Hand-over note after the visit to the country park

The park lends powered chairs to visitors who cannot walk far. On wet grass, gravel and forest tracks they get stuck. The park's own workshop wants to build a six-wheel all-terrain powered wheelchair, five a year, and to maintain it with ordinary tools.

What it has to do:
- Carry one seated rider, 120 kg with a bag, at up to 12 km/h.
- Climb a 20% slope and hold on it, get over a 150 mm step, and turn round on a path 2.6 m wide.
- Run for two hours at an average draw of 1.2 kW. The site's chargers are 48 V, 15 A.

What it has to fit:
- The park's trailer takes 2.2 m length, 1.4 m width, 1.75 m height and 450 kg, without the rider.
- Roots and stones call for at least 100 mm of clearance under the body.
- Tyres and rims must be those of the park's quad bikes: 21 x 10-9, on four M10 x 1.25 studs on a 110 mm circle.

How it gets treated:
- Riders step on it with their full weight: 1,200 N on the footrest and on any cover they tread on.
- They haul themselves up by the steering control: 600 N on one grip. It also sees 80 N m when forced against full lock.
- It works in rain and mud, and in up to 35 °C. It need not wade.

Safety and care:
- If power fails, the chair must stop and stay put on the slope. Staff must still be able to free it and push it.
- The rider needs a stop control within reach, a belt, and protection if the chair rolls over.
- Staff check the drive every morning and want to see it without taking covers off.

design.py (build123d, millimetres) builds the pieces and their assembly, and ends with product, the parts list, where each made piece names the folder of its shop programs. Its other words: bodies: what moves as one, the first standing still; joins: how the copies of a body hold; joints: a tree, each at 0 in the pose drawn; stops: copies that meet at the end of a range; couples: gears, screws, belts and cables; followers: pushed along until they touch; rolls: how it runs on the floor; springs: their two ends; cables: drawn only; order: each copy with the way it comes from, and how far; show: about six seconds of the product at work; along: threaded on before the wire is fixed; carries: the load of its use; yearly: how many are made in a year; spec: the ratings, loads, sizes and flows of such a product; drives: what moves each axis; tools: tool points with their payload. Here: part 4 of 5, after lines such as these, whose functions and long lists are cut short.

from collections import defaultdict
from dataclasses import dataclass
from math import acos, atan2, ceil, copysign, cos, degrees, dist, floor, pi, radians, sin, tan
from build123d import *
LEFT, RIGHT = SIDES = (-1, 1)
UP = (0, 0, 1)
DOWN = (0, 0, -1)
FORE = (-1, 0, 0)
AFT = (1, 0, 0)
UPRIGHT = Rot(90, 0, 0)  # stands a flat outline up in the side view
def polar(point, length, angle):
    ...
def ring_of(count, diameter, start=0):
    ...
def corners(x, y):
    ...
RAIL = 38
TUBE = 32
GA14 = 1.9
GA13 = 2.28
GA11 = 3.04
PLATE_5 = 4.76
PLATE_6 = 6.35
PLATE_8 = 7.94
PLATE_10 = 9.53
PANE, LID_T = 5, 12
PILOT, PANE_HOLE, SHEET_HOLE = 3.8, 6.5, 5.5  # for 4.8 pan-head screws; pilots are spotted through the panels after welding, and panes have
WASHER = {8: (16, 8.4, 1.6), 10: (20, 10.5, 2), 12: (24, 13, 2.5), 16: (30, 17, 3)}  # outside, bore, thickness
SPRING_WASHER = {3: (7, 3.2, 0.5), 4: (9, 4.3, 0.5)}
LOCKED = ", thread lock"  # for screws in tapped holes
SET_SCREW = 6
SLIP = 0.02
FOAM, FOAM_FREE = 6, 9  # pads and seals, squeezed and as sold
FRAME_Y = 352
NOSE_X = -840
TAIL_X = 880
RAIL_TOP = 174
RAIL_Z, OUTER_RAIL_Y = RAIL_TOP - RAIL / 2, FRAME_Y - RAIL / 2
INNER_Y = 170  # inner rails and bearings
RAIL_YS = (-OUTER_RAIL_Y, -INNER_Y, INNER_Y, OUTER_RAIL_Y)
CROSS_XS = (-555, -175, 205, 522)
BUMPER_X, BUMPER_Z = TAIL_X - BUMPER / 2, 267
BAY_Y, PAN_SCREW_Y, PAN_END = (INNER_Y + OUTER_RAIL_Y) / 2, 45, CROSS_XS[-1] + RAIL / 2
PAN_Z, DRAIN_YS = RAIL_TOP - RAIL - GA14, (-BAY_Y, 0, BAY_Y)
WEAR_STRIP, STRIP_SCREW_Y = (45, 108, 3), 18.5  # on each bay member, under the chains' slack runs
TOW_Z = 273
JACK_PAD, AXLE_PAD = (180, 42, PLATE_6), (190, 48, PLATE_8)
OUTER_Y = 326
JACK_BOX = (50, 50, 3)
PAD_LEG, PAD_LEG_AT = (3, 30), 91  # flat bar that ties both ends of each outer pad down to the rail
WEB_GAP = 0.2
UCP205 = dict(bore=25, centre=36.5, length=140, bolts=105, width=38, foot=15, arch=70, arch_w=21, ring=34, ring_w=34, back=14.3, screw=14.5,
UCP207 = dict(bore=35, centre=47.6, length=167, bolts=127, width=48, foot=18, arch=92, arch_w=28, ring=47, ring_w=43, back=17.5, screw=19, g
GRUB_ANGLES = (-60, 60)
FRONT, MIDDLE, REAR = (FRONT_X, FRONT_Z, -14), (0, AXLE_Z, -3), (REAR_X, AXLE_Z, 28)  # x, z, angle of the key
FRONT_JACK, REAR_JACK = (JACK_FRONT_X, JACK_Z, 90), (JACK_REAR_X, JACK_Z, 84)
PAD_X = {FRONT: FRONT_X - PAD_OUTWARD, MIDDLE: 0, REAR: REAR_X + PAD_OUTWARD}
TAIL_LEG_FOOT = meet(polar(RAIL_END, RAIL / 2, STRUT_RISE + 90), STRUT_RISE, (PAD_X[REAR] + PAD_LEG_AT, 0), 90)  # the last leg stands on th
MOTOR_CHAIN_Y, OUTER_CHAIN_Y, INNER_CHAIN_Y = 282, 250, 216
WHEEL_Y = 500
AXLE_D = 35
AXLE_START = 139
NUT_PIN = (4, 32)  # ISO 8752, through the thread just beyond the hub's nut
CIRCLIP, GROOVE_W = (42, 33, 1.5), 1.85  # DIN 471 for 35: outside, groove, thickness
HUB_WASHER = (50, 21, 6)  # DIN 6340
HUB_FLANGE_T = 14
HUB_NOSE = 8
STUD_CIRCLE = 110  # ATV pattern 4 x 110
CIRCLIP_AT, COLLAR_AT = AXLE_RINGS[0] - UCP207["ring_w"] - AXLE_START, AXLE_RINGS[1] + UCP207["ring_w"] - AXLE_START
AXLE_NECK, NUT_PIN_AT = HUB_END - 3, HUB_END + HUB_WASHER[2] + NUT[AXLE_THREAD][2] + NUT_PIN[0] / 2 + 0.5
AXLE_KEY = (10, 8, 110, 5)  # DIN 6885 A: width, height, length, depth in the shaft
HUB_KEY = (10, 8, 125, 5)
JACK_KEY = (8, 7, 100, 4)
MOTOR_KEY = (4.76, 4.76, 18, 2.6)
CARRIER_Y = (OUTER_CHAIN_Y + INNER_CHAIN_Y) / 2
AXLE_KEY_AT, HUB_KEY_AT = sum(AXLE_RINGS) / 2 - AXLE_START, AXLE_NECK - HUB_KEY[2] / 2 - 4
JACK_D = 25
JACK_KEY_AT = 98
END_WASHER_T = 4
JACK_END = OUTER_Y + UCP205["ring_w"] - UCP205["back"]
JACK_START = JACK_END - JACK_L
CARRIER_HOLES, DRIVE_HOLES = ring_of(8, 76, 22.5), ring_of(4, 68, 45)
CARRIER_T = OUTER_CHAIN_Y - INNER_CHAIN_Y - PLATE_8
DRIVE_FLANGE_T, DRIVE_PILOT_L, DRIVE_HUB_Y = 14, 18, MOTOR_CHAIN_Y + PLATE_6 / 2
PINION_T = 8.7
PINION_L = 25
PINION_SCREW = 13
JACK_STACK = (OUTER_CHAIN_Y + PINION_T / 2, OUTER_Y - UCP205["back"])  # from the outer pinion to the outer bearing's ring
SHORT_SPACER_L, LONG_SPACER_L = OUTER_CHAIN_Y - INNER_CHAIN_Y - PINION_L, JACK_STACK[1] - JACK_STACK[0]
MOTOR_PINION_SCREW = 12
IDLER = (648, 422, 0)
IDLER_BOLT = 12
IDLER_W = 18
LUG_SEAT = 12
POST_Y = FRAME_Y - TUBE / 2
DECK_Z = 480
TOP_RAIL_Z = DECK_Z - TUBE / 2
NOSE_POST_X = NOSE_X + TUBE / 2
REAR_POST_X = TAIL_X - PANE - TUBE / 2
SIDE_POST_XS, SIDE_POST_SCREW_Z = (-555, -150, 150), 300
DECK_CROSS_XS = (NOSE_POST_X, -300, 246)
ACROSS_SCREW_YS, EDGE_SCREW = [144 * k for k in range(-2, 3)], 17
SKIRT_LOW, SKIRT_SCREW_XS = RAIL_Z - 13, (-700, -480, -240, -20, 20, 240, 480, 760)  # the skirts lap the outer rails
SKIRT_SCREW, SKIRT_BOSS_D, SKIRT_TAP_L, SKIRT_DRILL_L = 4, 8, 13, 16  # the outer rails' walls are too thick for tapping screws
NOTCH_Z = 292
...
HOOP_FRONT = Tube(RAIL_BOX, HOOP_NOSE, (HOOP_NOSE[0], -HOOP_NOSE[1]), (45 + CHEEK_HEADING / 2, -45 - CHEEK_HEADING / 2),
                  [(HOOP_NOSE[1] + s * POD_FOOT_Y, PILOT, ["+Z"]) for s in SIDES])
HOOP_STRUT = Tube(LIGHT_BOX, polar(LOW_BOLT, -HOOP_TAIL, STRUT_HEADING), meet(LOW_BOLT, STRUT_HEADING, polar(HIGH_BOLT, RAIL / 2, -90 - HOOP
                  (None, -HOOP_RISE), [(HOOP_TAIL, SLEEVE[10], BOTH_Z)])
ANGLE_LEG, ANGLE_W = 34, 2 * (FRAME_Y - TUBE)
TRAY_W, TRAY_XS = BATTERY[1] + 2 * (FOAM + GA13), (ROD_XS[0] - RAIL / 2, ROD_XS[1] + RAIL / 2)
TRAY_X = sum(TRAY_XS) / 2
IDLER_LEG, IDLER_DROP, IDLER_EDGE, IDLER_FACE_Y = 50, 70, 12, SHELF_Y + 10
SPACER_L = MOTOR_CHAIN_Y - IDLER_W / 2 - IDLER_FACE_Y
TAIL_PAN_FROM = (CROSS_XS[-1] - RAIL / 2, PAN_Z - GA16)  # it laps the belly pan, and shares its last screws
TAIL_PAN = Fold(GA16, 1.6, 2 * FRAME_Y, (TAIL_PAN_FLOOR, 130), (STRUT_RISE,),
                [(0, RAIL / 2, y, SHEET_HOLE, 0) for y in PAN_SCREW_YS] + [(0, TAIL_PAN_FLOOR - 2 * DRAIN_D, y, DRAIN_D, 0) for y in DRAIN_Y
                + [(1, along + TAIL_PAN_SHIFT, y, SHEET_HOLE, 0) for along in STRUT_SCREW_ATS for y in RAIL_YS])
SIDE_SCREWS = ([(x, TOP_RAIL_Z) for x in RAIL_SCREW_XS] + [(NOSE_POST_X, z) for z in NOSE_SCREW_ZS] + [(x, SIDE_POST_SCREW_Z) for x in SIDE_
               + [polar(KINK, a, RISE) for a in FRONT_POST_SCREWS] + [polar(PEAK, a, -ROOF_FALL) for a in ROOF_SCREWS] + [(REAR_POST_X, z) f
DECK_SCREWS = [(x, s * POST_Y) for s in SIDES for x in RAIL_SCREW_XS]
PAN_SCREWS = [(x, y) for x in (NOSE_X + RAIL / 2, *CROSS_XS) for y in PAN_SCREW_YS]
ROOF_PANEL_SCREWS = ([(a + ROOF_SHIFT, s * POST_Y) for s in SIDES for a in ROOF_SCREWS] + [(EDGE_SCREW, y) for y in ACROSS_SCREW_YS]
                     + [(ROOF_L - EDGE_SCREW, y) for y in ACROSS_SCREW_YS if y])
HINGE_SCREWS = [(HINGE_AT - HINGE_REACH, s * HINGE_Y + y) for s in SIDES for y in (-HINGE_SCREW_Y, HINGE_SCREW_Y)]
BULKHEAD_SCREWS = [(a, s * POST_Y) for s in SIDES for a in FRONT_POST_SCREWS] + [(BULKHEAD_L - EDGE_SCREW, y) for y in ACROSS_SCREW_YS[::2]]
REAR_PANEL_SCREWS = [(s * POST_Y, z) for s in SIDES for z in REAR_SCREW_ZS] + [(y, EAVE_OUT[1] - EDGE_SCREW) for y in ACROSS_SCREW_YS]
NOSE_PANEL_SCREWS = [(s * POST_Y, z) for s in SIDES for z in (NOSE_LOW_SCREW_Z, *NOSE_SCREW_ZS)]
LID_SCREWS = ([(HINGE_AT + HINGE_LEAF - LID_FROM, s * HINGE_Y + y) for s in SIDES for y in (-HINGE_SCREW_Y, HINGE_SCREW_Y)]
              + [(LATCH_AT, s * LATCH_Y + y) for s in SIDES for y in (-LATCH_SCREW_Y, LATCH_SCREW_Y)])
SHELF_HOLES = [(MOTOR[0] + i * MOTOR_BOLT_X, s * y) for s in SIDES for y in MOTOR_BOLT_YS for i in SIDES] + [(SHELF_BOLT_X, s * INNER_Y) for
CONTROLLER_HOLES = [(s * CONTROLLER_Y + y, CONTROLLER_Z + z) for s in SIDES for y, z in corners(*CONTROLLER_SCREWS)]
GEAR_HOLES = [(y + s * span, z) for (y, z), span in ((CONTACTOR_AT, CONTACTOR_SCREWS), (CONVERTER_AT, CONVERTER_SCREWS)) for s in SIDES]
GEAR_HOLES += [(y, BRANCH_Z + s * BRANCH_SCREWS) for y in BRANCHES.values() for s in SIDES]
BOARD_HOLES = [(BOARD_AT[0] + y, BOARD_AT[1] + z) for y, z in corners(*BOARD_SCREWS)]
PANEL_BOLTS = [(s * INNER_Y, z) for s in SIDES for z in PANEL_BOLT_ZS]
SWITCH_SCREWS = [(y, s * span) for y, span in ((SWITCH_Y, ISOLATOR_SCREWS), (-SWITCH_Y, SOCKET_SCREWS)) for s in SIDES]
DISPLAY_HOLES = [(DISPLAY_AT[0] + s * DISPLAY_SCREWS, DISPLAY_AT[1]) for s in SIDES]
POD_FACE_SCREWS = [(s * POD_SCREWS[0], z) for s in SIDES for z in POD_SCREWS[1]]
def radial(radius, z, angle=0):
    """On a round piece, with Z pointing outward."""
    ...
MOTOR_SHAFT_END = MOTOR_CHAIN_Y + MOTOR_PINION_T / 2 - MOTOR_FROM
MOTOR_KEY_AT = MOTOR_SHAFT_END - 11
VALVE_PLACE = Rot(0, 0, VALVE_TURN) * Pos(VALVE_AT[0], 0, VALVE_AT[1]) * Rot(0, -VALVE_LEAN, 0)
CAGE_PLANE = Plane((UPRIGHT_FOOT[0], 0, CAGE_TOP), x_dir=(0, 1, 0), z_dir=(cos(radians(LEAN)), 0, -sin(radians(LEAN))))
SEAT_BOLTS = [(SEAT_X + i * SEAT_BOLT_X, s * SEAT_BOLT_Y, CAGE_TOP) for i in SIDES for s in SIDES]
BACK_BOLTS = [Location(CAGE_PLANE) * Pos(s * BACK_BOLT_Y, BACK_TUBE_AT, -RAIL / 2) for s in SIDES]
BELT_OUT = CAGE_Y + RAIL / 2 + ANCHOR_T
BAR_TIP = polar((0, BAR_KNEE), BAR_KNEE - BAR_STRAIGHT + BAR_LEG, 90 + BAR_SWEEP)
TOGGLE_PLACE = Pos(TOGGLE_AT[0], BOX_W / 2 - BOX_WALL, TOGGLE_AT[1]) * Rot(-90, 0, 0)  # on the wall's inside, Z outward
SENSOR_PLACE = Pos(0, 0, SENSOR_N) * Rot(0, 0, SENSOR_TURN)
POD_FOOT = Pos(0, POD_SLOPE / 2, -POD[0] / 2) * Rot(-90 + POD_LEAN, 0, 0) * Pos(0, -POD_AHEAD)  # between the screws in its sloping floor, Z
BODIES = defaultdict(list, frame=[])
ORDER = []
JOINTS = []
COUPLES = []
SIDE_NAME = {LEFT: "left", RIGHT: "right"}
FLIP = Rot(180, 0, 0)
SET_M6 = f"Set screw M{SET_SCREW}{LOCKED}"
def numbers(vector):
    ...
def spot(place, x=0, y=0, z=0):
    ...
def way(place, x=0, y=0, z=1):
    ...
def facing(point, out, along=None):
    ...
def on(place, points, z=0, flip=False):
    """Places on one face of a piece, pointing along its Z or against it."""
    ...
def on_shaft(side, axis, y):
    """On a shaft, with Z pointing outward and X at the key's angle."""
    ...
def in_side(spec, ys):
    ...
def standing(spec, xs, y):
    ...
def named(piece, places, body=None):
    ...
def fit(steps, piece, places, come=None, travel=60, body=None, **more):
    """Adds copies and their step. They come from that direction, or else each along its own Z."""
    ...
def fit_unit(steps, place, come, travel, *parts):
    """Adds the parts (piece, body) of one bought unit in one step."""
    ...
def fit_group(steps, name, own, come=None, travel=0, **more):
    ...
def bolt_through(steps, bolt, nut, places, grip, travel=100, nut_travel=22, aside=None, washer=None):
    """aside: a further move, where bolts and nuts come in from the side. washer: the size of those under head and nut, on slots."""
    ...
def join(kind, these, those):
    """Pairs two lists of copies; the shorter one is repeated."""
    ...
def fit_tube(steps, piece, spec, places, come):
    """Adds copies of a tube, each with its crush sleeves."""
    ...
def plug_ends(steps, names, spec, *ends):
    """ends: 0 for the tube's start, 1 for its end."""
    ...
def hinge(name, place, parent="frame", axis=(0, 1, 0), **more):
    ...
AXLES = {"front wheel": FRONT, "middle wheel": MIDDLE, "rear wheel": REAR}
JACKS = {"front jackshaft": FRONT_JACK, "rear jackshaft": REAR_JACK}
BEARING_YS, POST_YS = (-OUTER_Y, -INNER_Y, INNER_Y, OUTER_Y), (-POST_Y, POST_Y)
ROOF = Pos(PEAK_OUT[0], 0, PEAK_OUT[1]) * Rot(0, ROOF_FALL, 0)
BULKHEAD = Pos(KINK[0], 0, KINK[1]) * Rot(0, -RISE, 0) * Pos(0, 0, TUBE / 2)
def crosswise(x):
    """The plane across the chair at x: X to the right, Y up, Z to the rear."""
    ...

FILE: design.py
def weld_chassis(steps):
    nose = fit(steps, "Nose member", [Pos(NOSE_X + RAIL / 2, 0, RAIL_Z) * NOSE_MEMBER.place], UP)
    outer, inner = fit(steps, "Outer rail", in_side(OUTER_RAIL, RAIL_YS[::3]), UP), fit(steps, "Inner rail", in_side(INNER_RAIL, RAIL_YS[1:3]), UP)
    rails = [outer[0], *inner, outer[1]]
    join("weld", rails, nose)
    for side, rail in zip(SIDES, outer):
        bosses = [facing((x, side * FRAME_Y, RAIL_Z), (0, side, 0)) for x in SKIRT_SCREW_XS]
        join("weld", fit(steps, "Skirt boss", bosses, travel=RAIL + 5), [rail])
    plain = fit(steps, "Centre member", [Pos(x, 0, RAIL_Z) * CENTRE_MEMBER.place for x in CROSS_XS if x not in ROD_XS], UP)
    for member in plain + fit_tube(steps, "Tray member", TRAY_MEMBER, [Pos(x, 0, RAIL_Z) * TRAY_MEMBER.place for x in ROD_XS], UP):
        join("weld", [member], inner)
    bays = fit(steps, "Bay member", [Pos(x, s * BAY_Y, RAIL_Z) * BAY_MEMBER.place for x in CROSS_XS for s in SIDES], UP)
    struts = fit(steps, "Tail strut", in_side(TAIL_STRUT, RAIL_YS), UP)
    bumper = fit(steps, "Bumper", [Pos(BUMPER_X, 0, BUMPER_Z) * BUMPER_TUBE.place], UP)
    tab = fit(steps, "Tow tab", [Pos(TAIL_X, 0, TOW_Z)], AFT)
    for these, those in ((bays, outer), (bays, inner), (struts, rails), (struts, bumper), (tab, bumper)):
        join("weld", these, those)
    for stub, leg, spec, axes in (("Front stub", "Front leg", FRONT_STUB, [FRONT]), ("Axle stub", "Pad leg", AXLE_STUB, [MIDDLE, REAR])):
        for axis in axes:
            stubs = fit(steps, stub, [Pos(PAD_X[axis], y, 0) * UPRIGHT * spec.place for y in RAIL_YS], UP)
            join("weld", stubs, rails)
            legs = []
            for end in SIDES:
                piece, z, under = ("Tail leg", TAIL_LEG_FOOT[1], struts[::3]) if (axis, end) == (REAR, 1) else (leg, RAIL_TOP, outer)
                legs += fit(steps, piece, [Pos(PAD_X[axis] + end * PAD_LEG_AT, y, z) for y in RAIL_YS[::3]], UP)
                join("weld", legs[-2:], under)
            pads = fit(steps, "Axle pad", [Pos(PAD_X[axis], y, spec.end[1]) for y in BEARING_YS], UP)
            join("weld", pads, stubs)
            join("weld", pads[::3], legs)
    middles = [Pos(x, y, RAIL_TOP + JACK_BOX[1] / 2) for x, _, _ in JACKS.values() for y in BEARING_YS]
    stubs = fit(steps, "Jack stub", [middle * JACK_STUB.place for middle in middles], UP)
    webs = [middle * Pos(0, 0, -WEB_GAP) * Rot(90 * copysign(1, middle.position.Y), 0, 0) * Pos(0, 0, JACK_PAD[1] / 2 - GA11) for middle in middles]
    join("weld", stubs, rails)
    join("weld", fit(steps, "Stub web", webs, travel=10), stubs)
    join("weld", fit(steps, "Jack pad", [middle * Pos(0, 0, JACK_BOX[1] / 2) for middle in middles], UP), stubs)
    panel_posts = fit_tube(steps, "Panel post", PANEL_POST, standing(PANEL_POST, CROSS_XS[-1:], INNER_Y), UP)
    shelf_posts = fit(steps, "Shelf post", standing(SHELF_POST, [REAR_POST_X], INNER_Y), UP)
    shelf_rails = fit_tube(steps, "Shelf rail", SHELF_RAIL, in_side(SHELF_RAIL, RAIL_YS[1:3]), UP)
    switch_plate = fit(steps, "Switch plate", [crosswise(SWITCH_PLATE_X) * Pos(0, SWITCH_Z)], AFT)
    nose_posts = fit_tube(steps, "Nose post", NOSE_POST, standing(NOSE_POST, [NOSE_POST_X], POST_Y), UP)
    side_posts = fit(steps, "Side post", standing(SIDE_POST, SIDE_POST_XS, OUTER_RAIL_Y), UP)
    top_rails = fit(steps, "Top rail", in_side(TOP_RAIL, POST_YS), UP)
    nose_rail = fit(steps, "Nose rail", [Pos(NOSE_POST_X, 0, TOP_RAIL_Z) * NOSE_RAIL.place], UP)
    for member in nose_rail + fit_tube(steps, "Deck member", DECK_MEMBER, [Pos(x, 0, TOP_RAIL_Z) * DECK_MEMBER.place for x in DECK_CROSS_XS[1:]], UP):
        join("weld", [member], top_rails)
    front_posts = fit(steps, "Front post", in_side(FRONT_POST, POST_YS), UP)
    rear_posts = fit(steps, "Rear post", in_side(REAR_POST, POST_YS), UP)
    roof_rails = fit(steps, "Roof rail", in_side(ROOF_RAIL, POST_YS), UP)
    peak = fit(steps, "Peak angle", [BULKHEAD * Pos(BULKHEAD_L - ANGLE_LEG, 0) * FLIP], UP)
    eave = fit(steps, "Eave angle", [ROOF * Pos(ROOF_L - ANGLE_LEG, 0) * FLIP], UP)
    for these, those in ((panel_posts, inner), (shelf_posts, bumper), (shelf_rails, panel_posts), (shelf_rails, shelf_posts), (switch_plate, shelf_posts),
                         (nose_posts, nose),
                         (side_posts, outer), (nose_posts, top_rails), (side_posts, top_rails), (front_posts, top_rails), (rear_posts, bumper), (roof_rails, front_posts),
                         (roof_rails, rear_posts), (peak, roof_rails), (eave, roof_rails)):
        join("weld", these, those)
    plug_ends(steps, nose, NOSE_MEMBER, 0, 1)
    plug_ends(steps, panel_posts, PANEL_POST, 1)
    plug_ends(steps, shelf_posts, SHELF_POST, 1)
    strips = [Pos(x, s * BAY_Y, RAIL_TOP) for x in CROSS_XS for s in SIDES]
    fit(steps, "Wear strip", strips)
    fit(steps, "Panel screw", [strip * Pos(0, s * STRIP_SCREW_Y, WEAR_STRIP[2]) for strip in strips for s in SIDES], travel=20)


# ---- Shafts: each is built on the bench, then bolted to its pads
def fit_bearing(steps, side, axis, y, block, kind, body, come):
    """The inner bearing's collar points inboard, the outer one's outboard."""
    seat = on_shaft(side, (*axis[:2], 90), y) * (FLIP if y == INNER_Y else Pos())
    fit_unit(steps, seat, (0, come, 0), 240, (f"{kind} pillow block", None), (f"{kind} bearing ring", body))
    screws = [seat * radial(block["bore"] / 2 - SLIP / 2 + block["grub"], block["screw"], angle) for angle in GRUB_ANGLES]
    fit(steps, f"Set screw M{block['grub']}{LOCKED}", screws, travel=15, body=body)


def bolt_bearings(steps, side, axis, block, pad):
    (x, z, _), size = axis, block["bolt"]
    for y, clear in ((INNER_Y, -side), (OUTER_Y, side)):
        places = [Pos(x + i * block["bolts"] / 2, side * y, z - block["centre"] + block["foot"]) for i in SIDES]
        bolt_through(steps, f"Bearing bolt M{size}", f"Lock nut M{size}", places, block["foot"] + pad[2], 54, 20, (0, clear * 80, 0), size)


def build_axle(steps, side, wheel, planes):
    """Outer bearing, carrier and inner bearing go on from the inner end, up to the collar, and a circlip closes the stack."""
    axis, body, own, hub, plates = AXLES[wheel], f"{SIDE_NAME[side]} {wheel}", [], [], []
    shaft, carrier = on_shaft(side, axis, AXLE_START), on_shaft(side, axis, CARRIER_Y)
    axle = fit(own, "Axle", [shaft], body=body)
    fit_bearing(own, side, axis, OUTER_Y, UCP207, "Axle", body, -side)
    fit(own, "Axle key", [shaft * radial(AXLE_D / 2 - AXLE_KEY[3], AXLE_KEY_AT)], travel=15, body=body)
    fit(hub, "Sprocket carrier", [carrier], body=body)
    for y in planes:
        face = carrier * (Pos() if y > CARRIER_Y else FLIP) * Pos(0, 0, CARRIER_T / 2)
        plates += fit(hub, "Axle sprocket", on(face, [(0, 0)], PLATE_8, flip=True), way(face), 70, body)
        fit(hub, "Sprocket screw, thread lock", on(face, CARRIER_HOLES, PLATE_8), travel=25, body=body)
    fit_group(own, f"{body} sprockets", hub, (0, -side, 0), 180)
    fit(own, SET_M6, [carrier * radial((AXLE_D - SLIP) / 2 + SET_SCREW, 0, 180)], travel=30, body=body)
    fit_bearing(own, side, axis, INNER_Y, UCP207, "Axle", body, -side)
    join("snap", fit(own, "Axle circlip", [shaft * Pos(0, 0, CIRCLIP_AT - GROOVE_W)], (0, -side, 0), 10, body), axle)
    fit_group(steps, body, own, path=[[0, 0, 70], [0, side * 300, 0]] if axis is REAR else [[0, 0, 70], [0, -side * 235, 0], [0, 0, 300]])
    bolt_bearings(steps, side, axis, UCP207, AXLE_PAD)
    hinge(body, on_shaft(side, axis, WHEEL_Y))
    return plates


def build_jackshaft(steps, side, jack):
    axis, body, own, inward = JACKS[jack], f"{SIDE_NAME[side]} {jack}", [], (0, -side, 0)
    shaft, sprockets = on_shaft(side, axis, JACK_START), []
    fit(own, "Jackshaft", [shaft], body=body)
    fit(own, "Jackshaft key", [shaft * radial(JACK_D / 2 - JACK_KEY[3], JACK_KEY_AT)], travel=15, body=body)
    for y in (OUTER_CHAIN_Y, INNER_CHAIN_Y):
        sprockets += fit(own, "Jack sprocket", [on_shaft(side, axis, y)], inward, 120, body)
        fit(own, SET_M6, [on_shaft(side, axis, y) * radial((JACK_D - SLIP) / 2 + SET_SCREW, -PINION_SCREW, 180)], travel=15, body=body)
        fit(own, "Short spacer", [on_shaft(side, axis, y + PINION_T / 2 - PINION_L - SHORT_SPACER_L)], inward, 90, body)
    if axis is REAR_JACK:
        hub, wheel = on_shaft(side, axis, DRIVE_HUB_Y), []
        fit(wheel, "Drive hub", [hub], body=body)
        sprockets += fit(wheel, "Drive sprocket", [hub * Pos(0, 0, -PLATE_6)], inward, 40, body)
        fit(wheel, "Sprocket screw, thread lock", on(hub, DRIVE_HOLES, -PLATE_6, flip=True), travel=25, body=body)
        fit_group(own, f"{body} sprocket", wheel, (0, side, 0), 100)
        fit(own, SET_M6, [hub * radial((JACK_D - SLIP) / 2 + SET_SCREW, DRIVE_FLANGE_T / 2, 180)], travel=35, body=body)
    else:
        fit(own, "Long spacer", [on_shaft(side, axis, JACK_STACK[0])], travel=100, body=body)
    for y, come in ((INNER_Y, -side), (OUTER_Y, side)):
        fit_bearing(own, side, axis, y, UCP205, "Jackshaft", body, come)
    fit(own, "End washer", [on_shaft(side, axis, JACK_END)], travel=10, body=body)
    fit(own, "End bolt, thread lock", [on_shaft(side, axis, JACK_END + END_WASHER_T)], travel=30, body=body)
    fit_group(steps, body, own, path=[[0, 0, 76], [30, 0, 0], [0, side * 250, 0]])
    bolt_bearings(steps, side, axis, UCP205, JACK_PAD)
    hinge(body, on_shaft(side, axis, OUTER_CHAIN_Y))
    return sprockets


def build_motor(steps, side):
    body, own, out, inward = f"{SIDE_NAME[side]} motor", [], (0, side, 0), (0, -side, 0)
    motor = on_shaft(side, MOTOR, MOTOR_FROM)
    back = motor * Pos(0, 0, -BRAKE_L) * FLIP
    fit_unit(own, motor, UP, 60, ("Motor case", None), ("Motor rotor", body))
    fit(own, "End plate", [motor * Pos(0, 0, MOTOR_L)], travel=50)
    fit(own, "Cap screw M8x20, thread lock", on(motor, ring_of(4, END_PLATE_CIRCLE), MOTOR_L + END_PLATE_T - END_BORE_L), travel=30)
    fit(own, "Motor key", [motor * radial(MOTOR_SHAFT_D / 2 - MOTOR_KEY[3], MOTOR_KEY_AT)], travel=10, body=body)
    sprocket = fit(own, "Motor sprocket", [on_shaft(side, MOTOR, MOTOR_CHAIN_Y)], out, 30, body)
    fit(own, SET_M6, [on_shaft(side, MOTOR, MOTOR_CHAIN_Y) * radial((MOTOR_SHAFT_D - SLIP) / 2 + SET_SCREW, -MOTOR_PINION_SCREW, 180)], travel=15, body=body)
    fit(own, "Motor washer", [motor * Pos(0, 0, MOTOR_SHAFT_END)], travel=10, body=body)
    fit(own, "End bolt, thread lock", [motor * Pos(0, 0, MOTOR_SHAFT_END + 2.5)], travel=30, body=body)
    fit_unit(own, motor, inward, 90, ("Brake body", None), ("Brake disc", body))
    fit(own, "Cap screw M6x80, thread lock", on(motor, ring_of(3, BRAKE_CIRCLE, 60), 6 - BRAKE_L, flip=True), travel=90)
    fit(own, "Encoder", [back], travel=20)
    fit(own, "Cap screw M4x10, thread lock", on(back, [(0, s * ENCODER_SCREWS / 2) for s in SIDES], 4), travel=20)
    fit_group(steps, body, own, out, 340)
    inner, outer = ([Pos(MOTOR[0] + i * MOTOR_BOLT_X, side * y, SHELF_TOP + MOTOR_FOOT_T) for i in SIDES] for y in MOTOR_BOLT_YS)
    bolt_through(steps, "Cap screw M8x60", "Lock nut M8", inner, MOTOR_FOOT_T + PLATE_10 + TUBE, 65)
    fit(steps, "Idler bracket", [facing((MOTOR[0], side * (IDLER_FACE_Y - IDLER_LEG), SHELF_Z), DOWN, out)], out, 160)
    bolt_through(steps, "Cap screw M8x35", "Lock nut M8", outer, MOTOR_FOOT_T + PLATE_10 + PLATE_6, 65)
    fit(steps, "Idler spacer", [on_shaft(side, IDLER, IDLER_FACE_Y)], travel=100)
    _, idler = fit_unit(steps, on_shaft(side, IDLER, MOTOR_CHAIN_Y), out, 100, ("Idler ring", None), ("Idler sprocket", f"{SIDE_NAME[side]} idler"))
    bolt_through(steps, "Idler bolt", "Lock nut M12", [on_shaft(side, IDLER, MOTOR_CHAIN_Y + IDLER_W / 2)], IDLER_W + SPACER_L + PLATE_6, 70, 22, washer=IDLER_BOLT)
    hinge(body, on_shaft(side, MOTOR, MOTOR_CHAIN_Y))
    hinge(f"{SIDE_NAME[side]} idler", on_shaft(side, IDLER, MOTOR_CHAIN_Y))
    return sprocket[0], idler


def build_shafts(steps, side):
    (front,), (middle_outer, middle_inner), (rear,) = (build_axle(steps, side, wheel, planes)
                                                       for wheel, planes in zip(AXLES, ([OUTER_CHAIN_Y], [OUTER_CHAIN_Y, INNER_CHAIN_Y], [INNER_CHAIN_Y])))
    front_outer, front_inner = build_jackshaft(steps, side, "front jackshaft")
    rear_outer, rear_inner, drive = build_jackshaft(steps, side, "rear jackshaft")
    return drive, [("Middle chain", OUTER_CHAIN_Y, "rear jackshaft", "middle wheel", rear_outer, middle_outer),
                   ("Rear chain", INNER_CHAIN_Y, "rear wheel", "rear jackshaft", rear, rear_inner),
                   ("Transfer chain", INNER_CHAIN_Y, "front jackshaft", "middle wheel", front_inner, middle_inner),
                   ("Front chain", OUTER_CHAIN_Y, "front wheel", "front jackshaft", front, front_outer)]


def thread_chains(steps, side, drive, loops, motor, idler):
    # The motor drives the rear jackshaft, and that the wheels; the couples all count from the middle wheel
    for piece, y, follows, leads, follower, leader in [*loops, ("Motor chain", MOTOR_CHAIN_Y, "motor", "rear jackshaft", motor, drive)]:
        belt, = fit(steps, piece, [Pos(0, side * y, 0) * UPRIGHT], in_place="threaded")
        COUPLES.append({"follows": f"{SIDE_NAME[side]} {follows}", "drive": f"{SIDE_NAME[side]} {leads}", "between": [follower, leader], "belt": belt})
    COUPLES.append({"follows": f"{SIDE_NAME[side]} idler", "drive": f"{SIDE_NAME[side]} motor", "between": [idler, motor], "belt": belt})


# ---- Batteries and electrics
PANEL_BACK, PANEL_FRONT = crosswise(PANEL_X), facing((PANEL_X - PLATE_10, 0, 0), FORE, (0, -1, 0))
SWITCHES = crosswise(SWITCH_PLATE_X) * Pos(0, SWITCH_Z)
CLIP = facing(spot(crosswise(PANEL_X - PLATE_10), *CLIP_HOLE), (0, LEFT, 0), UP)


def fit_batteries(steps):
    """To change them: undo the minus lead under the hatch, unplug the loom, take off the cage (four bolts from above), the deck and the bar, and lift them out."""
    fit(steps, "Belly pan", [Pos(0, 0, PAN_Z)], DOWN)
    fit(steps, "Panel screw", on(Pos(), [(x, y) for x, y in PAN_SCREWS if x < TAIL_PAN_FROM[0]], PAN_Z, flip=True), travel=20)
    tray = fit(steps, "Battery tray", [facing((TRAY_X, -TRAY_W / 2, RAIL_TOP + TRAY_LIP), (0, 1, 0), DOWN)], FORE, 1100)
    lips = [facing((TRAY_X, s * (TRAY_W / 2 - GA13), RAIL_TOP + TRAY_LIP - FOAM_STRIP_W / 2), (0, -s, 0), AFT) for s in SIDES]
    join("glue", fit(steps, "Foam strip", lips, FORE, 1100), tray)
    for k, x in enumerate(BATTERY_XS):
        own, lifted_at = [], x + FOAM * (k > 0) if k != 1 else BATTERY_XS[2]  # the second slides out from under a deck member
        case = fit(own, "Battery", [Pos(x, 0, BATTERY_Z) * Rot(0, 0, 180 * k)], travel=330)
        if k:
            join("glue", fit(own, "Battery pad", [facing((x - BATTERY[0] / 2, 0, BATTERY_Z + BATTERY[2] / 2), FORE, (0, 1, 0))], travel=20), case)
            fit_group(steps, f"battery {k + 1}", own, path=[[lifted_at - x, 0, 0], [0, 0, 330]])
        else:
            steps += own
    stops = [Pos(x, 0, BATTERY_Z) * Rot(0, 0, turn) * Pos(-RAIL / 2, 0) for x, turn in zip(ROD_XS, (0, 180))]
    fit(steps, "Battery stop", stops, UP)
    bolt_through(steps, "Cap screw M8x60", "Lock nut M8", [stop * Pos(RAIL / 2, s * STOP_BOLT_Y, GA13) for stop in stops for s in SIDES], BATTERY_Z + GA13 - PAN_Z, 65,
                 washer=8)
    fit(steps, "Washer M8", [Pos(x, 0, BATTERY_Z + GA13) for x in ROD_XS], travel=20)
    fit(steps, "Nut M8", [Pos(x, 0, BATTERY_Z + GA13 + WASHER[8][2]) for x in ROD_XS], travel=20)  # locks each rod to the frame as a stud
    own, fuse = [], Pos(FUSE_X, 0, BATTERY_BAR_TOP)
    bar = fit_tube(own, "Battery bar", BATTERY_BAR, [Pos(0, 0, BATTERY_BAR_TOP - TUBE / 2) * BATTERY_BAR.place], UP)
    plug_ends(own, bar, BATTERY_BAR, 0, 1)
    join("glue", fit(own, "Foam strip", [Pos(CROSS_XS[1], 0, BATTERY_BAR_TOP - TUBE) * FLIP], travel=20), bar)
    fit_group(steps, "battery bar", own, FORE, 1100)
    fit(steps, "Battery rod", [Pos(x, 0, PAN_Z - 12 + ROD_L) for x in ROD_XS], travel=ROD_L + 10)
    fit(steps, "Lock nut M8", [Pos(x, 0, PAN_Z) * FLIP for x in ROD_XS] + [Pos(x, 0, BATTERY_BAR_TOP) for x in ROD_XS], travel=20)
    fit(steps, "Fuse", [fuse])
    fit(steps, "Panel screw", on(fuse, [(s * FUSE_SCREWS, 0) for s in SIDES], 4), travel=20)

def fit_electrics(steps):
    own = []
    fit(steps, "Isolator", on(SWITCHES, [(SWITCH_Y, 0)]), FORE)
    fit(steps, "Charge socket", on(SWITCHES, [(-SWITCH_Y, 0)], GA11))
    fit(steps, "Cap screw M5x12, thread lock", on(SWITCHES, SWITCH_SCREWS[:2], GA11) + on(SWITCHES, SWITCH_SCREWS[2:], GA11 + 3), travel=30)
    fit(steps, "Nut M5", on(SWITCHES, SWITCH_SCREWS[2:], flip=True), travel=40)
    fit(steps, "Isolator knob", on(SWITCHES, [(SWITCH_Y, 0)], 18))
    fit(steps, "Motor shelf", [Pos(0, 0, SHELF_Z)], UP, 400)
    bolt_through(steps, "Cap screw M8x55", "Lock nut M8", on(Pos(), SHELF_HOLES[-2:], SHELF_TOP), PLATE_10 + TUBE, 60)
    fit(own, "Electric panel", [crosswise(PANEL_X - PLATE_10)])
    fit(own, "Controller", on(PANEL_FRONT, [(s * CONTROLLER_Y, CONTROLLER_Z) for s in SIDES]))
    fit(own, "Cap screw M5x12, thread lock", on(PANEL_FRONT, CONTROLLER_HOLES, 6), travel=70)
    fit_group(steps, "electric panel", own, (0, -1, 0), 650)
    bolt_through(steps, "Cap screw M8x55", "Lock nut M8", on(PANEL_FRONT, PANEL_BOLTS), PLATE_10 + TUBE, 60)
    for piece, point in (("Contactor", CONTACTOR_AT), ("Converter", CONVERTER_AT)):
        fit(steps, piece, on(PANEL_BACK, [point]))
    for piece, y in BRANCHES.items():
        fit(steps, piece, [PANEL_BACK * Pos(y, BRANCH_Z) * Rot(0, 0, 90)])
    fit(steps, "Cap screw M5x12, thread lock", on(PANEL_BACK, GEAR_HOLES, 4))
    middle = PANEL_BACK * Pos(*BOARD_AT)
    case = fit(steps, "Board case", [middle])
    fit(steps, "Mixer board", [middle * Pos(0, 0, BOARD_LIFT)])
    fit(steps, "Spring washer M3", on(PANEL_BACK, BOARD_HOLES, BOARD_LIFT + BOARD_T))
    fit(steps, "Cap screw M3x16", on(PANEL_BACK, BOARD_HOLES, BOARD_LIFT + BOARD_T + SPRING_WASHER[3][2]))
    join("glue", fit(steps, "Cable entry", [middle]), case)
    join("glue", fit(steps, "Case gasket", [middle * Pos(0, 0, CASE_H)]), case)
    fit(steps, "Case lid", [middle * Pos(0, 0, CASE_H + GASKET)])
    fit(steps, "Small screw", on(middle, CASE_SCREWS, CASE_H + GASKET + CASE_LID_T), travel=15)
    fit(steps, "Loom clip", [CLIP], travel=20)
    fit(steps, "Cap screw M4x10, thread lock", [CLIP * Pos(0, 0, CLIP_TAB_T)], travel=20)


# ---- Cage, seat, hoop and steering
CAGE = Location(CAGE_PLANE)
HOOP = Pos(HIGH_BOLT[0], 0, HIGH_BOLT[1]) * Rot(0, HOOP_RISE, 0) * Rot(0, 0, 180)  # X forward, Y to the left
STEM = HOOP * Pos(STEM_AT, 0)
POD_PLACE = HOOP * Pos(HOOP_NOSE[0], 0, RAIL / 2) * Rot(0, 0, -90) * POD_FOOT.inverse()
GRIPS = {s: STEM * facing((BAR_TIP[0], -s * BAR_TIP[1], BAR_N), polar((0, 0), 1, -s * (90 + BAR_SWEEP)), polar((0, 0), 1, -s * BAR_SWEEP)) for s in SIDES}
PERCH = GRIPS[LEFT] * Pos(0, 0, -LEVER_AT)
PLUNGERS = {s: STEM * Pos(SPRING_AT, -s * PLATE_10 / 2, SPRING_N) * Rot(90 * s, 0, 0) for s in SIDES}  # Z points away from the centre stop


def build_cage(steps):
    own, cage_ys = [], (-CAGE_Y, CAGE_Y)
    rails = fit(own, "Base rail", in_side(BASE_RAIL, cage_ys), UP)
    members = fit_tube(own, "Base member", BASE_MEMBER, [Pos(x, 0, CAGE_Z) * BASE_MEMBER.place for x in DECK_CROSS_XS[1:]], UP)
    brackets = fit(own, "Seat bracket", [facing((SEAT_X, s * (SEAT_BOLT_Y + SEAT_BOLT_IN), CAGE_TOP), DOWN, (s, 0, 0)) for s in SIDES], UP)
    uprights = [fit_tube(own, piece, spec, [CAGE * spec.place], UP)[0] for piece, spec in (("Left upright", LEFT_UPRIGHT), ("Right upright", RIGHT_UPRIGHT))]
    back = fit_tube(own, "Back tube", BACK_TUBE, [CAGE * BACK_TUBE.place], AFT)
    knees = fit(own, "Corner tube", [CAGE * turn * CORNER_TUBE.place for turn in (Rot(0, 180, 0), Pos())], UP)
    top = fit(own, "Top tube", [CAGE * TOP_TUBE.place], UP)
    braces = fit_tube(own, "Brace", BRACE, in_side(BRACE, cage_ys), FORE)
    for these, those in ((members, rails), (members, rails[::-1]), (brackets, members), (brackets, members[::-1]), (uprights, rails), (back, uprights), (knees, uprights),
                         (top, knees), (braces, rails), (braces, uprights)):
        join("weld", these, those)
    plug_ends(own, rails, BASE_RAIL, 0, 1)
    fit(own, "Seat", [Pos()], path=[[-10, 0, 20], [-300, 0, 600]])
    fit(own, "Cap screw M8x20, thread lock", [Pos(x, y, z - SEAT_ANGLE_T) * FLIP for x, y, z in SEAT_BOLTS], travel=40)
    fit(own, "Cap screw M8x55, thread lock", [place * Pos(0, 0, RAIL) for place in BACK_BOLTS])
    anchors = [on_shaft(s, (*BELT_BOLT, BELT_HEADING), BELT_OUT - ANCHOR_T) for s in SIDES]
    fit(own, "Belt anchor", anchors)
    bolt_through(own, "Belt bolt", "Lock nut M10", [place * Pos(0, 0, ANCHOR_T) for place in anchors], ANCHOR_T + RAIL)
    fit(own, "Lap belt", [Pos(BELT_BOLT[0], 0, BELT_BOLT[1]) * Rot(0, -BELT_HEADING, 0)], in_place="threaded")
    socket = Pos(PLUG_X, -CAGE_Y, CAGE_TOP)
    own.append({"put": named("Loom socket", [socket]) + named("Loom plug", [socket * Pos(*tier) for tier in PLUG_TIERS]), "from": list(UP), "travel": 30})
    fit(own, "Panel screw", [Pos(PLUG_X + PLUG_SCREW, -CAGE_Y, CAGE_TOP + 3)], travel=20)
    fit_group(steps, "cage", own, path=[[-60, 0, 20], [0, 0, 400]])
    feet = [(x, s * CAGE_BOLT_Y) for x in DECK_CROSS_XS[1:] for s in SIDES]
    fit(steps, "Washer M10", on(Pos(), feet, CAGE_TOP), travel=10)
    for x, y in feet:  # the rear bolts come in between upright and bulkhead
        aside = [[-150, 0, 0]] if x < 0 else [[28, 0, 0], [31, 0, 80], [0, copysign(200, y), 0]]
        fit(steps, "Cage bolt, thread lock", [Pos(x, y, CAGE_TOP + WASHER[10][2])], path=[[0, 0, 62], *aside])
    fit(steps, "Hatch", [Pos(HATCH_X, 0, DECK_TOP)], UP)
    fit(steps, "Hatch screw", on(Pos(HATCH_X, 0), corners(*HATCH_SCREWS), DECK_TOP + LID_T), travel=25)


def fit_centring(steps):
    """Each screw takes its first turns with the spring still free, and then draws it down to length."""
    join("press", fit(steps, "Guide rod", [PLUNGERS[LEFT] * Pos(0, 0, -PLATE_10 / 2)], travel=70), ["Centre stop-1"])
    for side, place in PLUNGERS.items():
        body, end = f"{SIDE_NAME[side]} plunger", place * Pos(0, 0, PLUNGER_T + SPRING_L)
        fit(steps, "Plunger", [place], body=body)
        fit(steps, "Centring spring", [place * Pos(0, 0, PLUNGER_T)])
        fit(steps, "Guide washer", [end], travel=20)
        fit(steps, "Cap screw M6x20, thread lock", [end * Pos(0, 0, GUIDE_WASHER[2])], travel=30)
        JOINTS.append({"name": body, "type": "slide", "on": "frame", "moves": body, "at": spot(place), "axis": way(place), "range": [0, round(PLUNGER_TRAVEL, 2)]})


def build_steering(steps):
    up, down, bar = way(STEM), way(STEM, z=-1), "handlebar"
    head_place, box, head, stem = STEM * Pos(0, 0, -RAIL / 2), [], [], []
    housing = fit(head, "Steering head", [head_place])
    rings, lower = (("Steering bearing outer", None), ("Steering bearing inner", bar)), head_place * Pos(0, 0, -HEAD_PILOT_L)
    top, _ = fit_unit(head, STEM * Pos(0, 0, HEAD_TOP - BEARING_6005[2]), up, 20, *rings)
    fit(head, "Bearing spacer", [lower * Pos(0, 0, BEARING_6005[2])], down, 55, bar)
    bottom, _ = fit_unit(head, lower, down, 20, *rings)
    join("press", [top, bottom], housing)
    spindle = fit(stem, "Stem", [STEM], body=bar)
    join("press", fit(stem, "Stop pin", [STEM * Pos(STOP_R, 0, HEAD_TOP - STOP_SLOT_H + 1)], down, 20, bar), spindle)
    join("glue", fit(stem, "Sensor magnet", [STEM * Pos(0, 0, STEM_END)], down, 10, bar), spindle)
    fit_group(head, "stem", stem, up, 110)
    fit(head, "Stem spacer", [STEM * Pos(0, 0, ARM_TOP)], down, 50, bar)
    fit(head, "Centring arm", [STEM * Pos(0, 0, ARM_TOP - PLATE_5)], down, 40, bar)
    fit(head, "Washer M16", on(STEM, [(0, 0)], ARM_TOP - PLATE_5, flip=True), travel=40, body=bar)
    fit(head, "Stem nut, thread lock", on(STEM, [(0, 0)], ARM_TOP - PLATE_5 - WASHER[STEM_THREAD][2], flip=True), travel=40, body=bar)  # 40 N m
    fit_group(steps, "steering head", head, path=[way(STEM, z=HEAD_PILOT_L + 1), way(STEM, -ARM_PASS_SHIFT, 0, 0), way(STEM, z=60), way(STEM, -90, 0, 0)])
    fit(steps, "Cap screw M6x20, thread lock", on(STEM, HEAD_HOLES, DASH_N, flip=True), travel=30)
    fit_centring(steps)
    button = STEM * Pos(BOX_XS[0], *STOP_BUTTON_AT) * Rot(0, -90, 0)
    shell = fit(box, "Steering box", [STEM])
    fit(box, "Stop button", [button], travel=40)
    fit(box, "Stop button nut", [button * Pos(0, 0, -BOX_WALL) * FLIP], path=[way(button, z=-29), way(STEM, z=60)])
    fit(box, "Direction switch", [STEM * TOGGLE_PLACE], path=[way(STEM, 0, -45, 0), way(STEM, z=60)])
    fit(box, "Direction switch nut", [STEM * TOGGLE_PLACE * Pos(0, 0, BOX_WALL)], travel=30)
    port = STEM * Pos(BOX_XS[0] + BOX_WALL / 2, -STOP_BUTTON_AT[0], STOP_BUTTON_AT[1]) * Rot(0, -90, 0)
    join("snap", fit(box, "Small grommet", [port], travel=10), shell)
    fit(box, "Angle sensor", [STEM * SENSOR_PLACE])
    fit(box, "Small screw", on(STEM * SENSOR_PLACE, [(s * SENSOR_SCREWS, 0) for s in SIDES], 2))
    fit_unit(box, STEM * Pos(0, 0, DAMPER_N), up, 50, ("Damper case", None), ("Damper rotor", bar))
    fit(box, "Small screw", on(STEM, DAMPER_HOLES, DAMPER_N))
    fit_group(steps, "steering box", box, down, 60)
    fit(steps, "Spring washer M4", on(STEM, BOX_SCREWS, DASH_N - BOX_LUG, flip=True), travel=75)
    fit(steps, "Cap screw M4x16", on(STEM, BOX_SCREWS, DASH_N - BOX_LUG - 0.5, flip=True), travel=75)
    tube_bar = fit(steps, "Handlebar", [STEM * Pos(0, 0, BAR_N)], up, 40, bar)
    cap = fit(steps, "Bar clamp", [STEM * Pos(0, 0, BAR_N)], up, 40, bar)
    fit(steps, "Cap screw M6x35, thread lock", on(STEM, CLAMP_SCREWS, BAR_N + CLAMP_GAP / 2 + CLAMP[2]), travel=40, body=bar)
    join("clamp", cap, tube_bar)
    fit_unit(steps, PERCH, way(PERCH), 160, ("Lever perch", bar), ("Brake lever", "brake lever"))
    fit(steps, SET_M6, [PERCH * radial(BAR_D / 2 + SET_SCREW, 0, 180)], travel=15, body=bar)
    join("press", fit(steps, "Grip", [GRIPS[LEFT]], travel=130, body=bar), tube_bar)
    named("Throttle body", [GRIPS[RIGHT]], bar)
    steps.append({"put": ["Throttle body-1", *named("Twist grip", [GRIPS[RIGHT]], "throttle")], "from": way(GRIPS[RIGHT]), "travel": 160})
    fit(steps, SET_M6, [GRIPS[RIGHT] * radial(BAR_D / 2 + SET_SCREW, 8 - GRIP_L - THROTTLE_L, 90)], travel=20, body=bar)
    hinge(bar, STEM, axis=up, range=[-STEER, STEER])
    # Springs inside the bought throttle and lever return them, and their stops lie inside too
    hinge("throttle", GRIPS[RIGHT], bar, way(GRIPS[RIGHT]), range=[0, 60], holds_by="hand")
    hinge("brake lever", PERCH * Pos(LEVER_PIVOT, 0), bar, way(PERCH, 0, -1, 0), range=[0, 18], holds_by="hand")


def build_pod(steps):
    own, face = [], POD_PLACE * Pos(0, 0, POD_FACE_T)
    shell = fit(steps, "Pod", [POD_PLACE], way(HOOP))
    ports = [POD_PLACE * Pos(s * (POD[1] - POD_WALL) / 2, *POD_CABLE_AT) * Rot(0, s * 90, 0) for s in SIDES]
    join("snap", fit(steps, "Small grommet", ports, travel=10), shell)
    fit(steps, "Panel screw", on(POD_PLACE * POD_FOOT, [(s * POD_FOOT_Y, 0) for s in SIDES], POD_FLOOR), travel=20)
    plate = fit(own, "Pod face", [POD_PLACE])
    fit(own, "Display", on(face, [DISPLAY_AT]), travel=30)
    bolt_through(own, "Cap screw M3x12", "Lock nut M3", on(face, DISPLAY_HOLES, 3), POD_FACE_T + 3, 20)
    fit(own, "Key switch", on(face, [KEY_AT]), travel=40)
    fit(own, "Key switch nut", on(POD_PLACE, [KEY_AT], flip=True), travel=40)
    join("glue", fit(own, "Lamp", on(POD_PLACE, [LAMP_AT], -1), way(POD_PLACE, z=-1), 20), plate)
    fit_group(steps, "pod face", own, way(POD_PLACE), 40)
    fit(steps, "Small screw", on(face, POD_FACE_SCREWS), travel=15)


def build_hoop(steps):
    own, up, down, halves = [], way(HOOP), way(HOOP, z=-1), (HOOP, HOOP * FLIP)
    front = fit(own, "Hoop front", [HOOP * HOOP_FRONT.place], up)
    cheeks = fit(own, "Hoop cheek", [half * HOOP_CHEEK.place for half in halves], up)
    arms = fit_tube(own, "Hoop arm", HOOP_ARM, [half * HOOP_ARM.place for half in halves], up)
    struts = fit_tube(own, "Hoop strut", HOOP_STRUT, in_side(HOOP_STRUT, (-HOOP_Y, HOOP_Y)), down)
    dash = fit(own, "Dash plate", [STEM * Pos(0, 0, DASH_N)], down)
    stop = fit(own, "Centre stop", [STEM * Pos(0, PLATE_10 / 2) * UPRIGHT], down)
    for these, those in ((cheeks, front), (arms, cheeks), (struts, arms), (dash, front), (stop, dash)):
        join("weld", these, those)
    plug_ends(own, arms, HOOP_ARM, 0)
    plug_ends(own, struts, HOOP_STRUT, 0)
    build_pod(own)
    build_steering(own)
    ties = [in_side(HOOP_STRUT, [-HOOP_Y])[0] * Pos(run, 0) * Rot(0, 90, 0) for run in TIE_ATS]
    join("tie", fit(own, "Cable tie", ties, in_place="tied"), struts[:1])
    fit_group(steps, "hoop", own, FORE, 400)
    places = [on_shaft(s, (*point, 0), CAGE_Y + RAIL / 2) for s in SIDES for point in (LOW_BOLT, HIGH_BOLT)]
    fit(steps, "Washer M10", places, travel=10)
    bolt_through(steps, "Frame bolt", "Lock nut M10", [place * Pos(0, 0, 2) for place in places], 2 * RAIL + 2)


# ---- Deck, panels and lid
LID = ROOF * Pos(LID_FROM, 0, PANE + FOAM)
FAN = BULKHEAD * Pos(FAN_AT, 0) * FLIP  # on the bulkhead's inner face, with Z pointing into the housing


def fit_bulkhead(steps):
    """The fan draws air in under the side panels, up past motors, brakes and controllers, and blows it out behind the seat.
    Its screws stand in the outer guard, and bulkhead, fan and inner guard go on over them."""
    own, inward, outlet = [], way(FAN), BULKHEAD * Pos(FAN_AT, 0, PANE)
    fit(own, "Fan guard", [outlet])
    fit(own, "Spring washer M4", on(outlet, FAN_SCREWS, GUARD_EYE_T), travel=10)
    fit(own, "Cap screw M4x40", on(outlet, FAN_SCREWS, GUARD_EYE_T + SPRING_WASHER[4][2]), travel=45)
    pane = fit(own, "Bulkhead", [BULKHEAD], inward)
    fit_unit(own, FAN, inward, 60, ("Fan frame", None), ("Fan impeller", "fan"))
    fit(own, "Fan guard", [FAN * Pos(0, 0, FAN_T)], travel=20)
    fit(own, "Lock nut M4", on(FAN, FAN_SCREWS, FAN_T + GUARD_EYE_T), travel=20)
    join("snap", fit(own, "Grommet", on(BULKHEAD, [(LOOM_AT, LOOM_Y)], PANE / 2), travel=15), pane)
    fit_group(steps, "bulkhead", own, way(BULKHEAD), 60)
    fit(steps, "Panel screw", on(BULKHEAD, BULKHEAD_SCREWS, PANE), travel=20)
    hinge("fan", FAN, axis=way(BULKHEAD))


def fit_deck(steps):
    own = []
    deck = fit(own, "Deck", [Pos(0, 0, DECK_Z)], UP)
    foot = fit(own, "Foot plate", [Pos(WELL_XS[0] - WELL_LAP, 0, DECK_TOP)], UP, 130)
    sides = fit(own, "Well side", [Pos(WELL_XS[0], s * (WELL_Y + GA11 / 2) + GA11 / 2, DECK_TOP) * UPRIGHT for s in SIDES], UP, 130)
    for these, those in ((foot, deck), (sides, foot), (sides, deck)):
        join("weld", these, those)
    fit_group(steps, "deck", own, UP, 150)
    fit(steps, "Panel screw", on(Pos(), DECK_SCREWS, DECK_TOP), travel=20)
    fit(steps, "Nose panel", [crosswise(NOSE_X - PANE)], FORE, 20)
    fit(steps, "Panel screw", on(crosswise(NOSE_X - PANE), NOSE_PANEL_SCREWS, flip=True), travel=20)


def fit_roof(steps):
    own, sealed, up, down = [], [], way(ROOF), way(ROOF, z=-1)
    pins = on(ROOF, [(HINGE_AT, s * HINGE_Y) for s in SIDES], PANE + HINGE_R)
    fit(own, "Lid", [LID], body="lid")
    for pin in pins:
        fit_unit(own, pin, down, 30, ("Hinge base", None), ("Hinge leaf", "lid"))
    fit(own, "Small screw", on(LID, LID_SCREWS[:4], -HINGE_T, flip=True), travel=15, body="lid")
    pane = fit(sealed, "Roof panel", [ROOF])
    join("glue", fit(sealed, "Lid seal", [ROOF * Pos(0, 0, PANE)], travel=20), pane)
    fit_group(own, "roof panel", sealed, down, 30)
    for side, cup in zip(SIDES, on(LID, [(LATCH_AT, s * LATCH_Y) for s in SIDES])):
        latch = fit_unit(own, cup, down, 30, ("Latch cup", "lid"), ("Latch cam", f"{SIDE_NAME[side]} latch"))
        hinge(f"{SIDE_NAME[side]} latch", cup, "lid", up, range=[0, 90], holds_by=latch)
    fit(own, "Small screw", on(LID, LID_SCREWS[4:], -2, flip=True), travel=15, body="lid")
    fit_group(steps, "roof", own, up, 60)
    fit(steps, "Panel screw", on(ROOF, ROOF_PANEL_SCREWS, PANE) + on(ROOF, HINGE_SCREWS, PANE + HINGE_T), travel=20)
    fit(steps, "Camera mount", [ROOF * Pos(ROOF_L - EDGE_SCREW, 0, PANE) * Rot(0, 0, -30)], travel=20)
    fit(steps, "Mount screw", [ROOF * Pos(ROOF_L - EDGE_SCREW, 0, -GA14) * FLIP], travel=80)
    hinge("lid", pins[0], axis=(0, -1, 0), range=[0, LID_OPEN], after={"left latch": 90, "right latch": 90}, holds_by=["Hinge base-1", "Hinge leaf-1"])


def fit_panels(steps):
    """Caps and skirts keep fingers from the chains: push the isolator before taking a skirt or side panel off."""
    own, rear, pan = [], crosswise(TAIL_X - PANE), Pos(TAIL_PAN_FROM[0], 0, TAIL_PAN_FROM[1])
    fit(steps, "Tail pan", [pan], DOWN)
    fit(steps, "Panel screw", [pan * TAIL_PAN.at(*hole[:3]) * FLIP for hole in TAIL_PAN.holes if hole[3] == SHEET_HOLE], travel=20)
    pane = fit(own, "Rear panel", [rear])
    join("snap", fit(own, "Oval trim", on(rear, [(0, SWITCH_Z)], PANE / 2),
                     travel=15) + fit(own, "Grommet", on(rear, [(s * VENT_Y, VENT_Z) for s in SIDES], PANE / 2), travel=15), pane)
    fit_group(steps, "rear panel", own, AFT, 60)
    fit(steps, "Panel screw", on(rear, REAR_PANEL_SCREWS, PANE), travel=20)
    for side in SIDES:
        middle = Pos(0, side * (FRAME_Y + PANE / 2), 0) * UPRIGHT
        for piece, jack in (("Front side panel", FRONT_JACK), ("Rear side panel", REAR_JACK)):
            own = []
            pane = fit(own, piece, [middle * Pos(0, 0, -PANE / 2)])
            notch = facing((jack[0], side * (FRAME_Y + PANE), NOTCH_Z), (0, side, 0), (-side, 0, 0))
            join("glue", fit(own, "Bolt cap", [notch], travel=20), pane)
            fit_group(steps, f"{SIDE_NAME[side]} {piece.lower()}", own, (0, side, 0), 200)
        for piece in ("Front skirt", "Rear skirt"):
            fit(steps, piece, [middle * Pos(0, 0, -PANE / 2)], (0, side, 0), 200)
        screws = [on_shaft(side, (x, RAIL_Z, 0), FRAME_Y + PANE) for x in SKIRT_SCREW_XS]
        fit(steps, "Spring washer M4", screws, travel=20)
        fit(steps, "Cap screw M4x16", [place * Pos(0, 0, SPRING_WASHER[SKIRT_SCREW][2]) for place in screws], travel=20)
        fit(steps, "Panel screw", [on_shaft(side, (*point, 0), FRAME_Y + PANE) for point in SIDE_SCREWS], travel=20)


def fit_wheel(steps, side, name):
    body, hub, wheel = f"{SIDE_NAME[side]} {name}", [], []
    shaft, seat, out = on_shaft(side, AXLES[name], AXLE_START), on_shaft(side, AXLES[name], WHEEL_Y), (0, side, 0)
    fit(steps, "Hub key", [shaft * radial(AXLE_D / 2 - HUB_KEY[3], HUB_KEY_AT)], travel=15, body=body)
    fit(hub, "Wheel hub", [seat], body=body)
    fit(hub, "Wheel stud", on(seat, ring_of(4, STUD_CIRCLE), -HUB_FLANGE_T, flip=True), travel=45, body=body)
    fit_group(steps, f"{body} hub", hub, out, 200)
    fit(steps, "Hub washer", [seat * Pos(0, 0, HUB_NOSE)], travel=50, body=body)
    fit(steps, "Lock nut M20", [seat * Pos(0, 0, HUB_NOSE + HUB_WASHER[2])], travel=40, body=body)  # 250 N m
    join("press", fit(steps, "Nut pin", [shaft * radial(NUT_PIN[1] / 2, NUT_PIN_AT)], travel=35, body=body), BODIES[body][:1])
    rim = fit(wheel, "Rim", [seat], body=body)
    # The valve is pulled through its hole; the tyre is levered over the rim's lip, and air seats its beads
    join("press", fit(wheel, "Valve", [seat * VALVE_PLACE], way(seat * VALVE_PLACE, z=-1), 40, body), rim)
    join("press", fit(wheel, "Tyre", [seat], travel=250, body=body), rim)
    fit(wheel, "Centre cap", [seat], (0, -side, 0), 210, body)
    fit_group(steps, f"{body} and tyre", wheel, out, 180)
    fit(steps, "Lug nut", on(seat, ring_of(4, STUD_CIRCLE), LUG_SEAT), travel=110, body=body)


weld_chassis(ORDER)
DRIVE_LINES = [build_shafts(ORDER, side) for side in SIDES]
fit_batteries(ORDER)
fit_electrics(ORDER)
for side, line in zip(SIDES, DRIVE_LINES):
    thread_chains(ORDER, side, *line, *build_motor(ORDER, side))
fit_deck(ORDER)
fit_bulkhead(ORDER)
build_cage(ORDER)
build_hoop(ORDER)
fit_roof(ORDER)
fit_panels(ORDER)
for side in SIDES:
    for wheel in AXLES:
        fit_wheel(ORDER, side, wheel)

# ================================================================ Cables
# Rails: 48 V from four 12 V 65 Ah batteries in series, 125 A lasting and 400 A peak: plus terminal, 200 A fuse on the battery bar, isolator, contactor,
#        both controllers (35 mm2).
#        48 V key line, 2 A: from behind the isolator through a 5 A fuse, the mixer board and the loom to the key switch, and back. It feeds the converter,
#        both controllers' logic, and their capacitors through a diode, 100 ohm and a 2 A fuse. With the key off, nothing draws current.
#        12 V, 10 A from the converter to the mixer board; 5 V, 0.2 A from the board to the sensors and the display.
# The board measures the key line, for the display's battery gauge and the lamp, and the controllers' bus: it closes the contactor once that is at 90%.
# Left and right motor: 200 A peak from their controllers, two 35 mm2 leads each. Controllers: speed, direction and key line from the mixer board.
# Brakes (12 V, 2.1 A each) and contactor coil (12 V, 0.8 A): MOSFETs on the mixer board, fed through the stop button; 30 V clamps let the coils drop fast.
#        The stop button, the key, a plugged-in charger, a brake's hand release or a hung processor each drop the contactor and both brakes, without firmware.
# Fan (12 V, 0.6 A): from the mixer board's inlet through a 2 A fuse of its own and a two-core lead. It runs whenever the key is on, also after a stop.
# Brake release switches: in each brake's lead, to the mixer board. Encoders: two channels each, to the mixer board, which holds the speed to 12 km/h.
# Throttle, brake lever, angle sensor, direction switch, display, lamp, key switch and stop button: through the pod and the loom.
# Charge socket: 15 A, from behind the isolator through a 20 A fuse; the charger's plug ties its third pin to minus, and a lead takes that to the board.
# Mixing, the gauge and the speed limit are the work of the board's firmware, which is left out
# A lead of several cores is drawn as one cable, and ring terminals, their nuts and boots, and the small plugs are left off
def lead(d, colour, points, first="frame"):
    """A cable along straight runs, with bends of three and a half diameters. Its first two points move with that body."""
    points, through = [Vector(p) for p in points], []
    ways = [(b - a).normalized() for a, b in zip(points, points[1:])]
    through.append((points[0], ways[0]))
    for corner, before, after in zip(points[1:], ways, ways[1:]):
        back = 3.5 * d * tan(radians(before.get_angle(after)) / 2)
        through += [(corner - before * back, before), (corner + after * back, after)]
    through.append((points[-1], ways[-1]))
    return {"d": d, "finish": f"{colour} rubber", "through": [[first if k < 2 else "frame", numbers(p), numbers(w)] for k, (p, w) in enumerate(through)]}


def board_exit(name):
    """Where a lead starts on the board, and the corner from which it drops through the cable entry."""
    start = PANEL_BACK * Pos(*BOARD_AT) * Pos(*BOARD_LEADS[name][:2])
    return [spot(start, z=BOARD_LIFT + BOARD_T), spot(start, z=ENTRY_Z)]
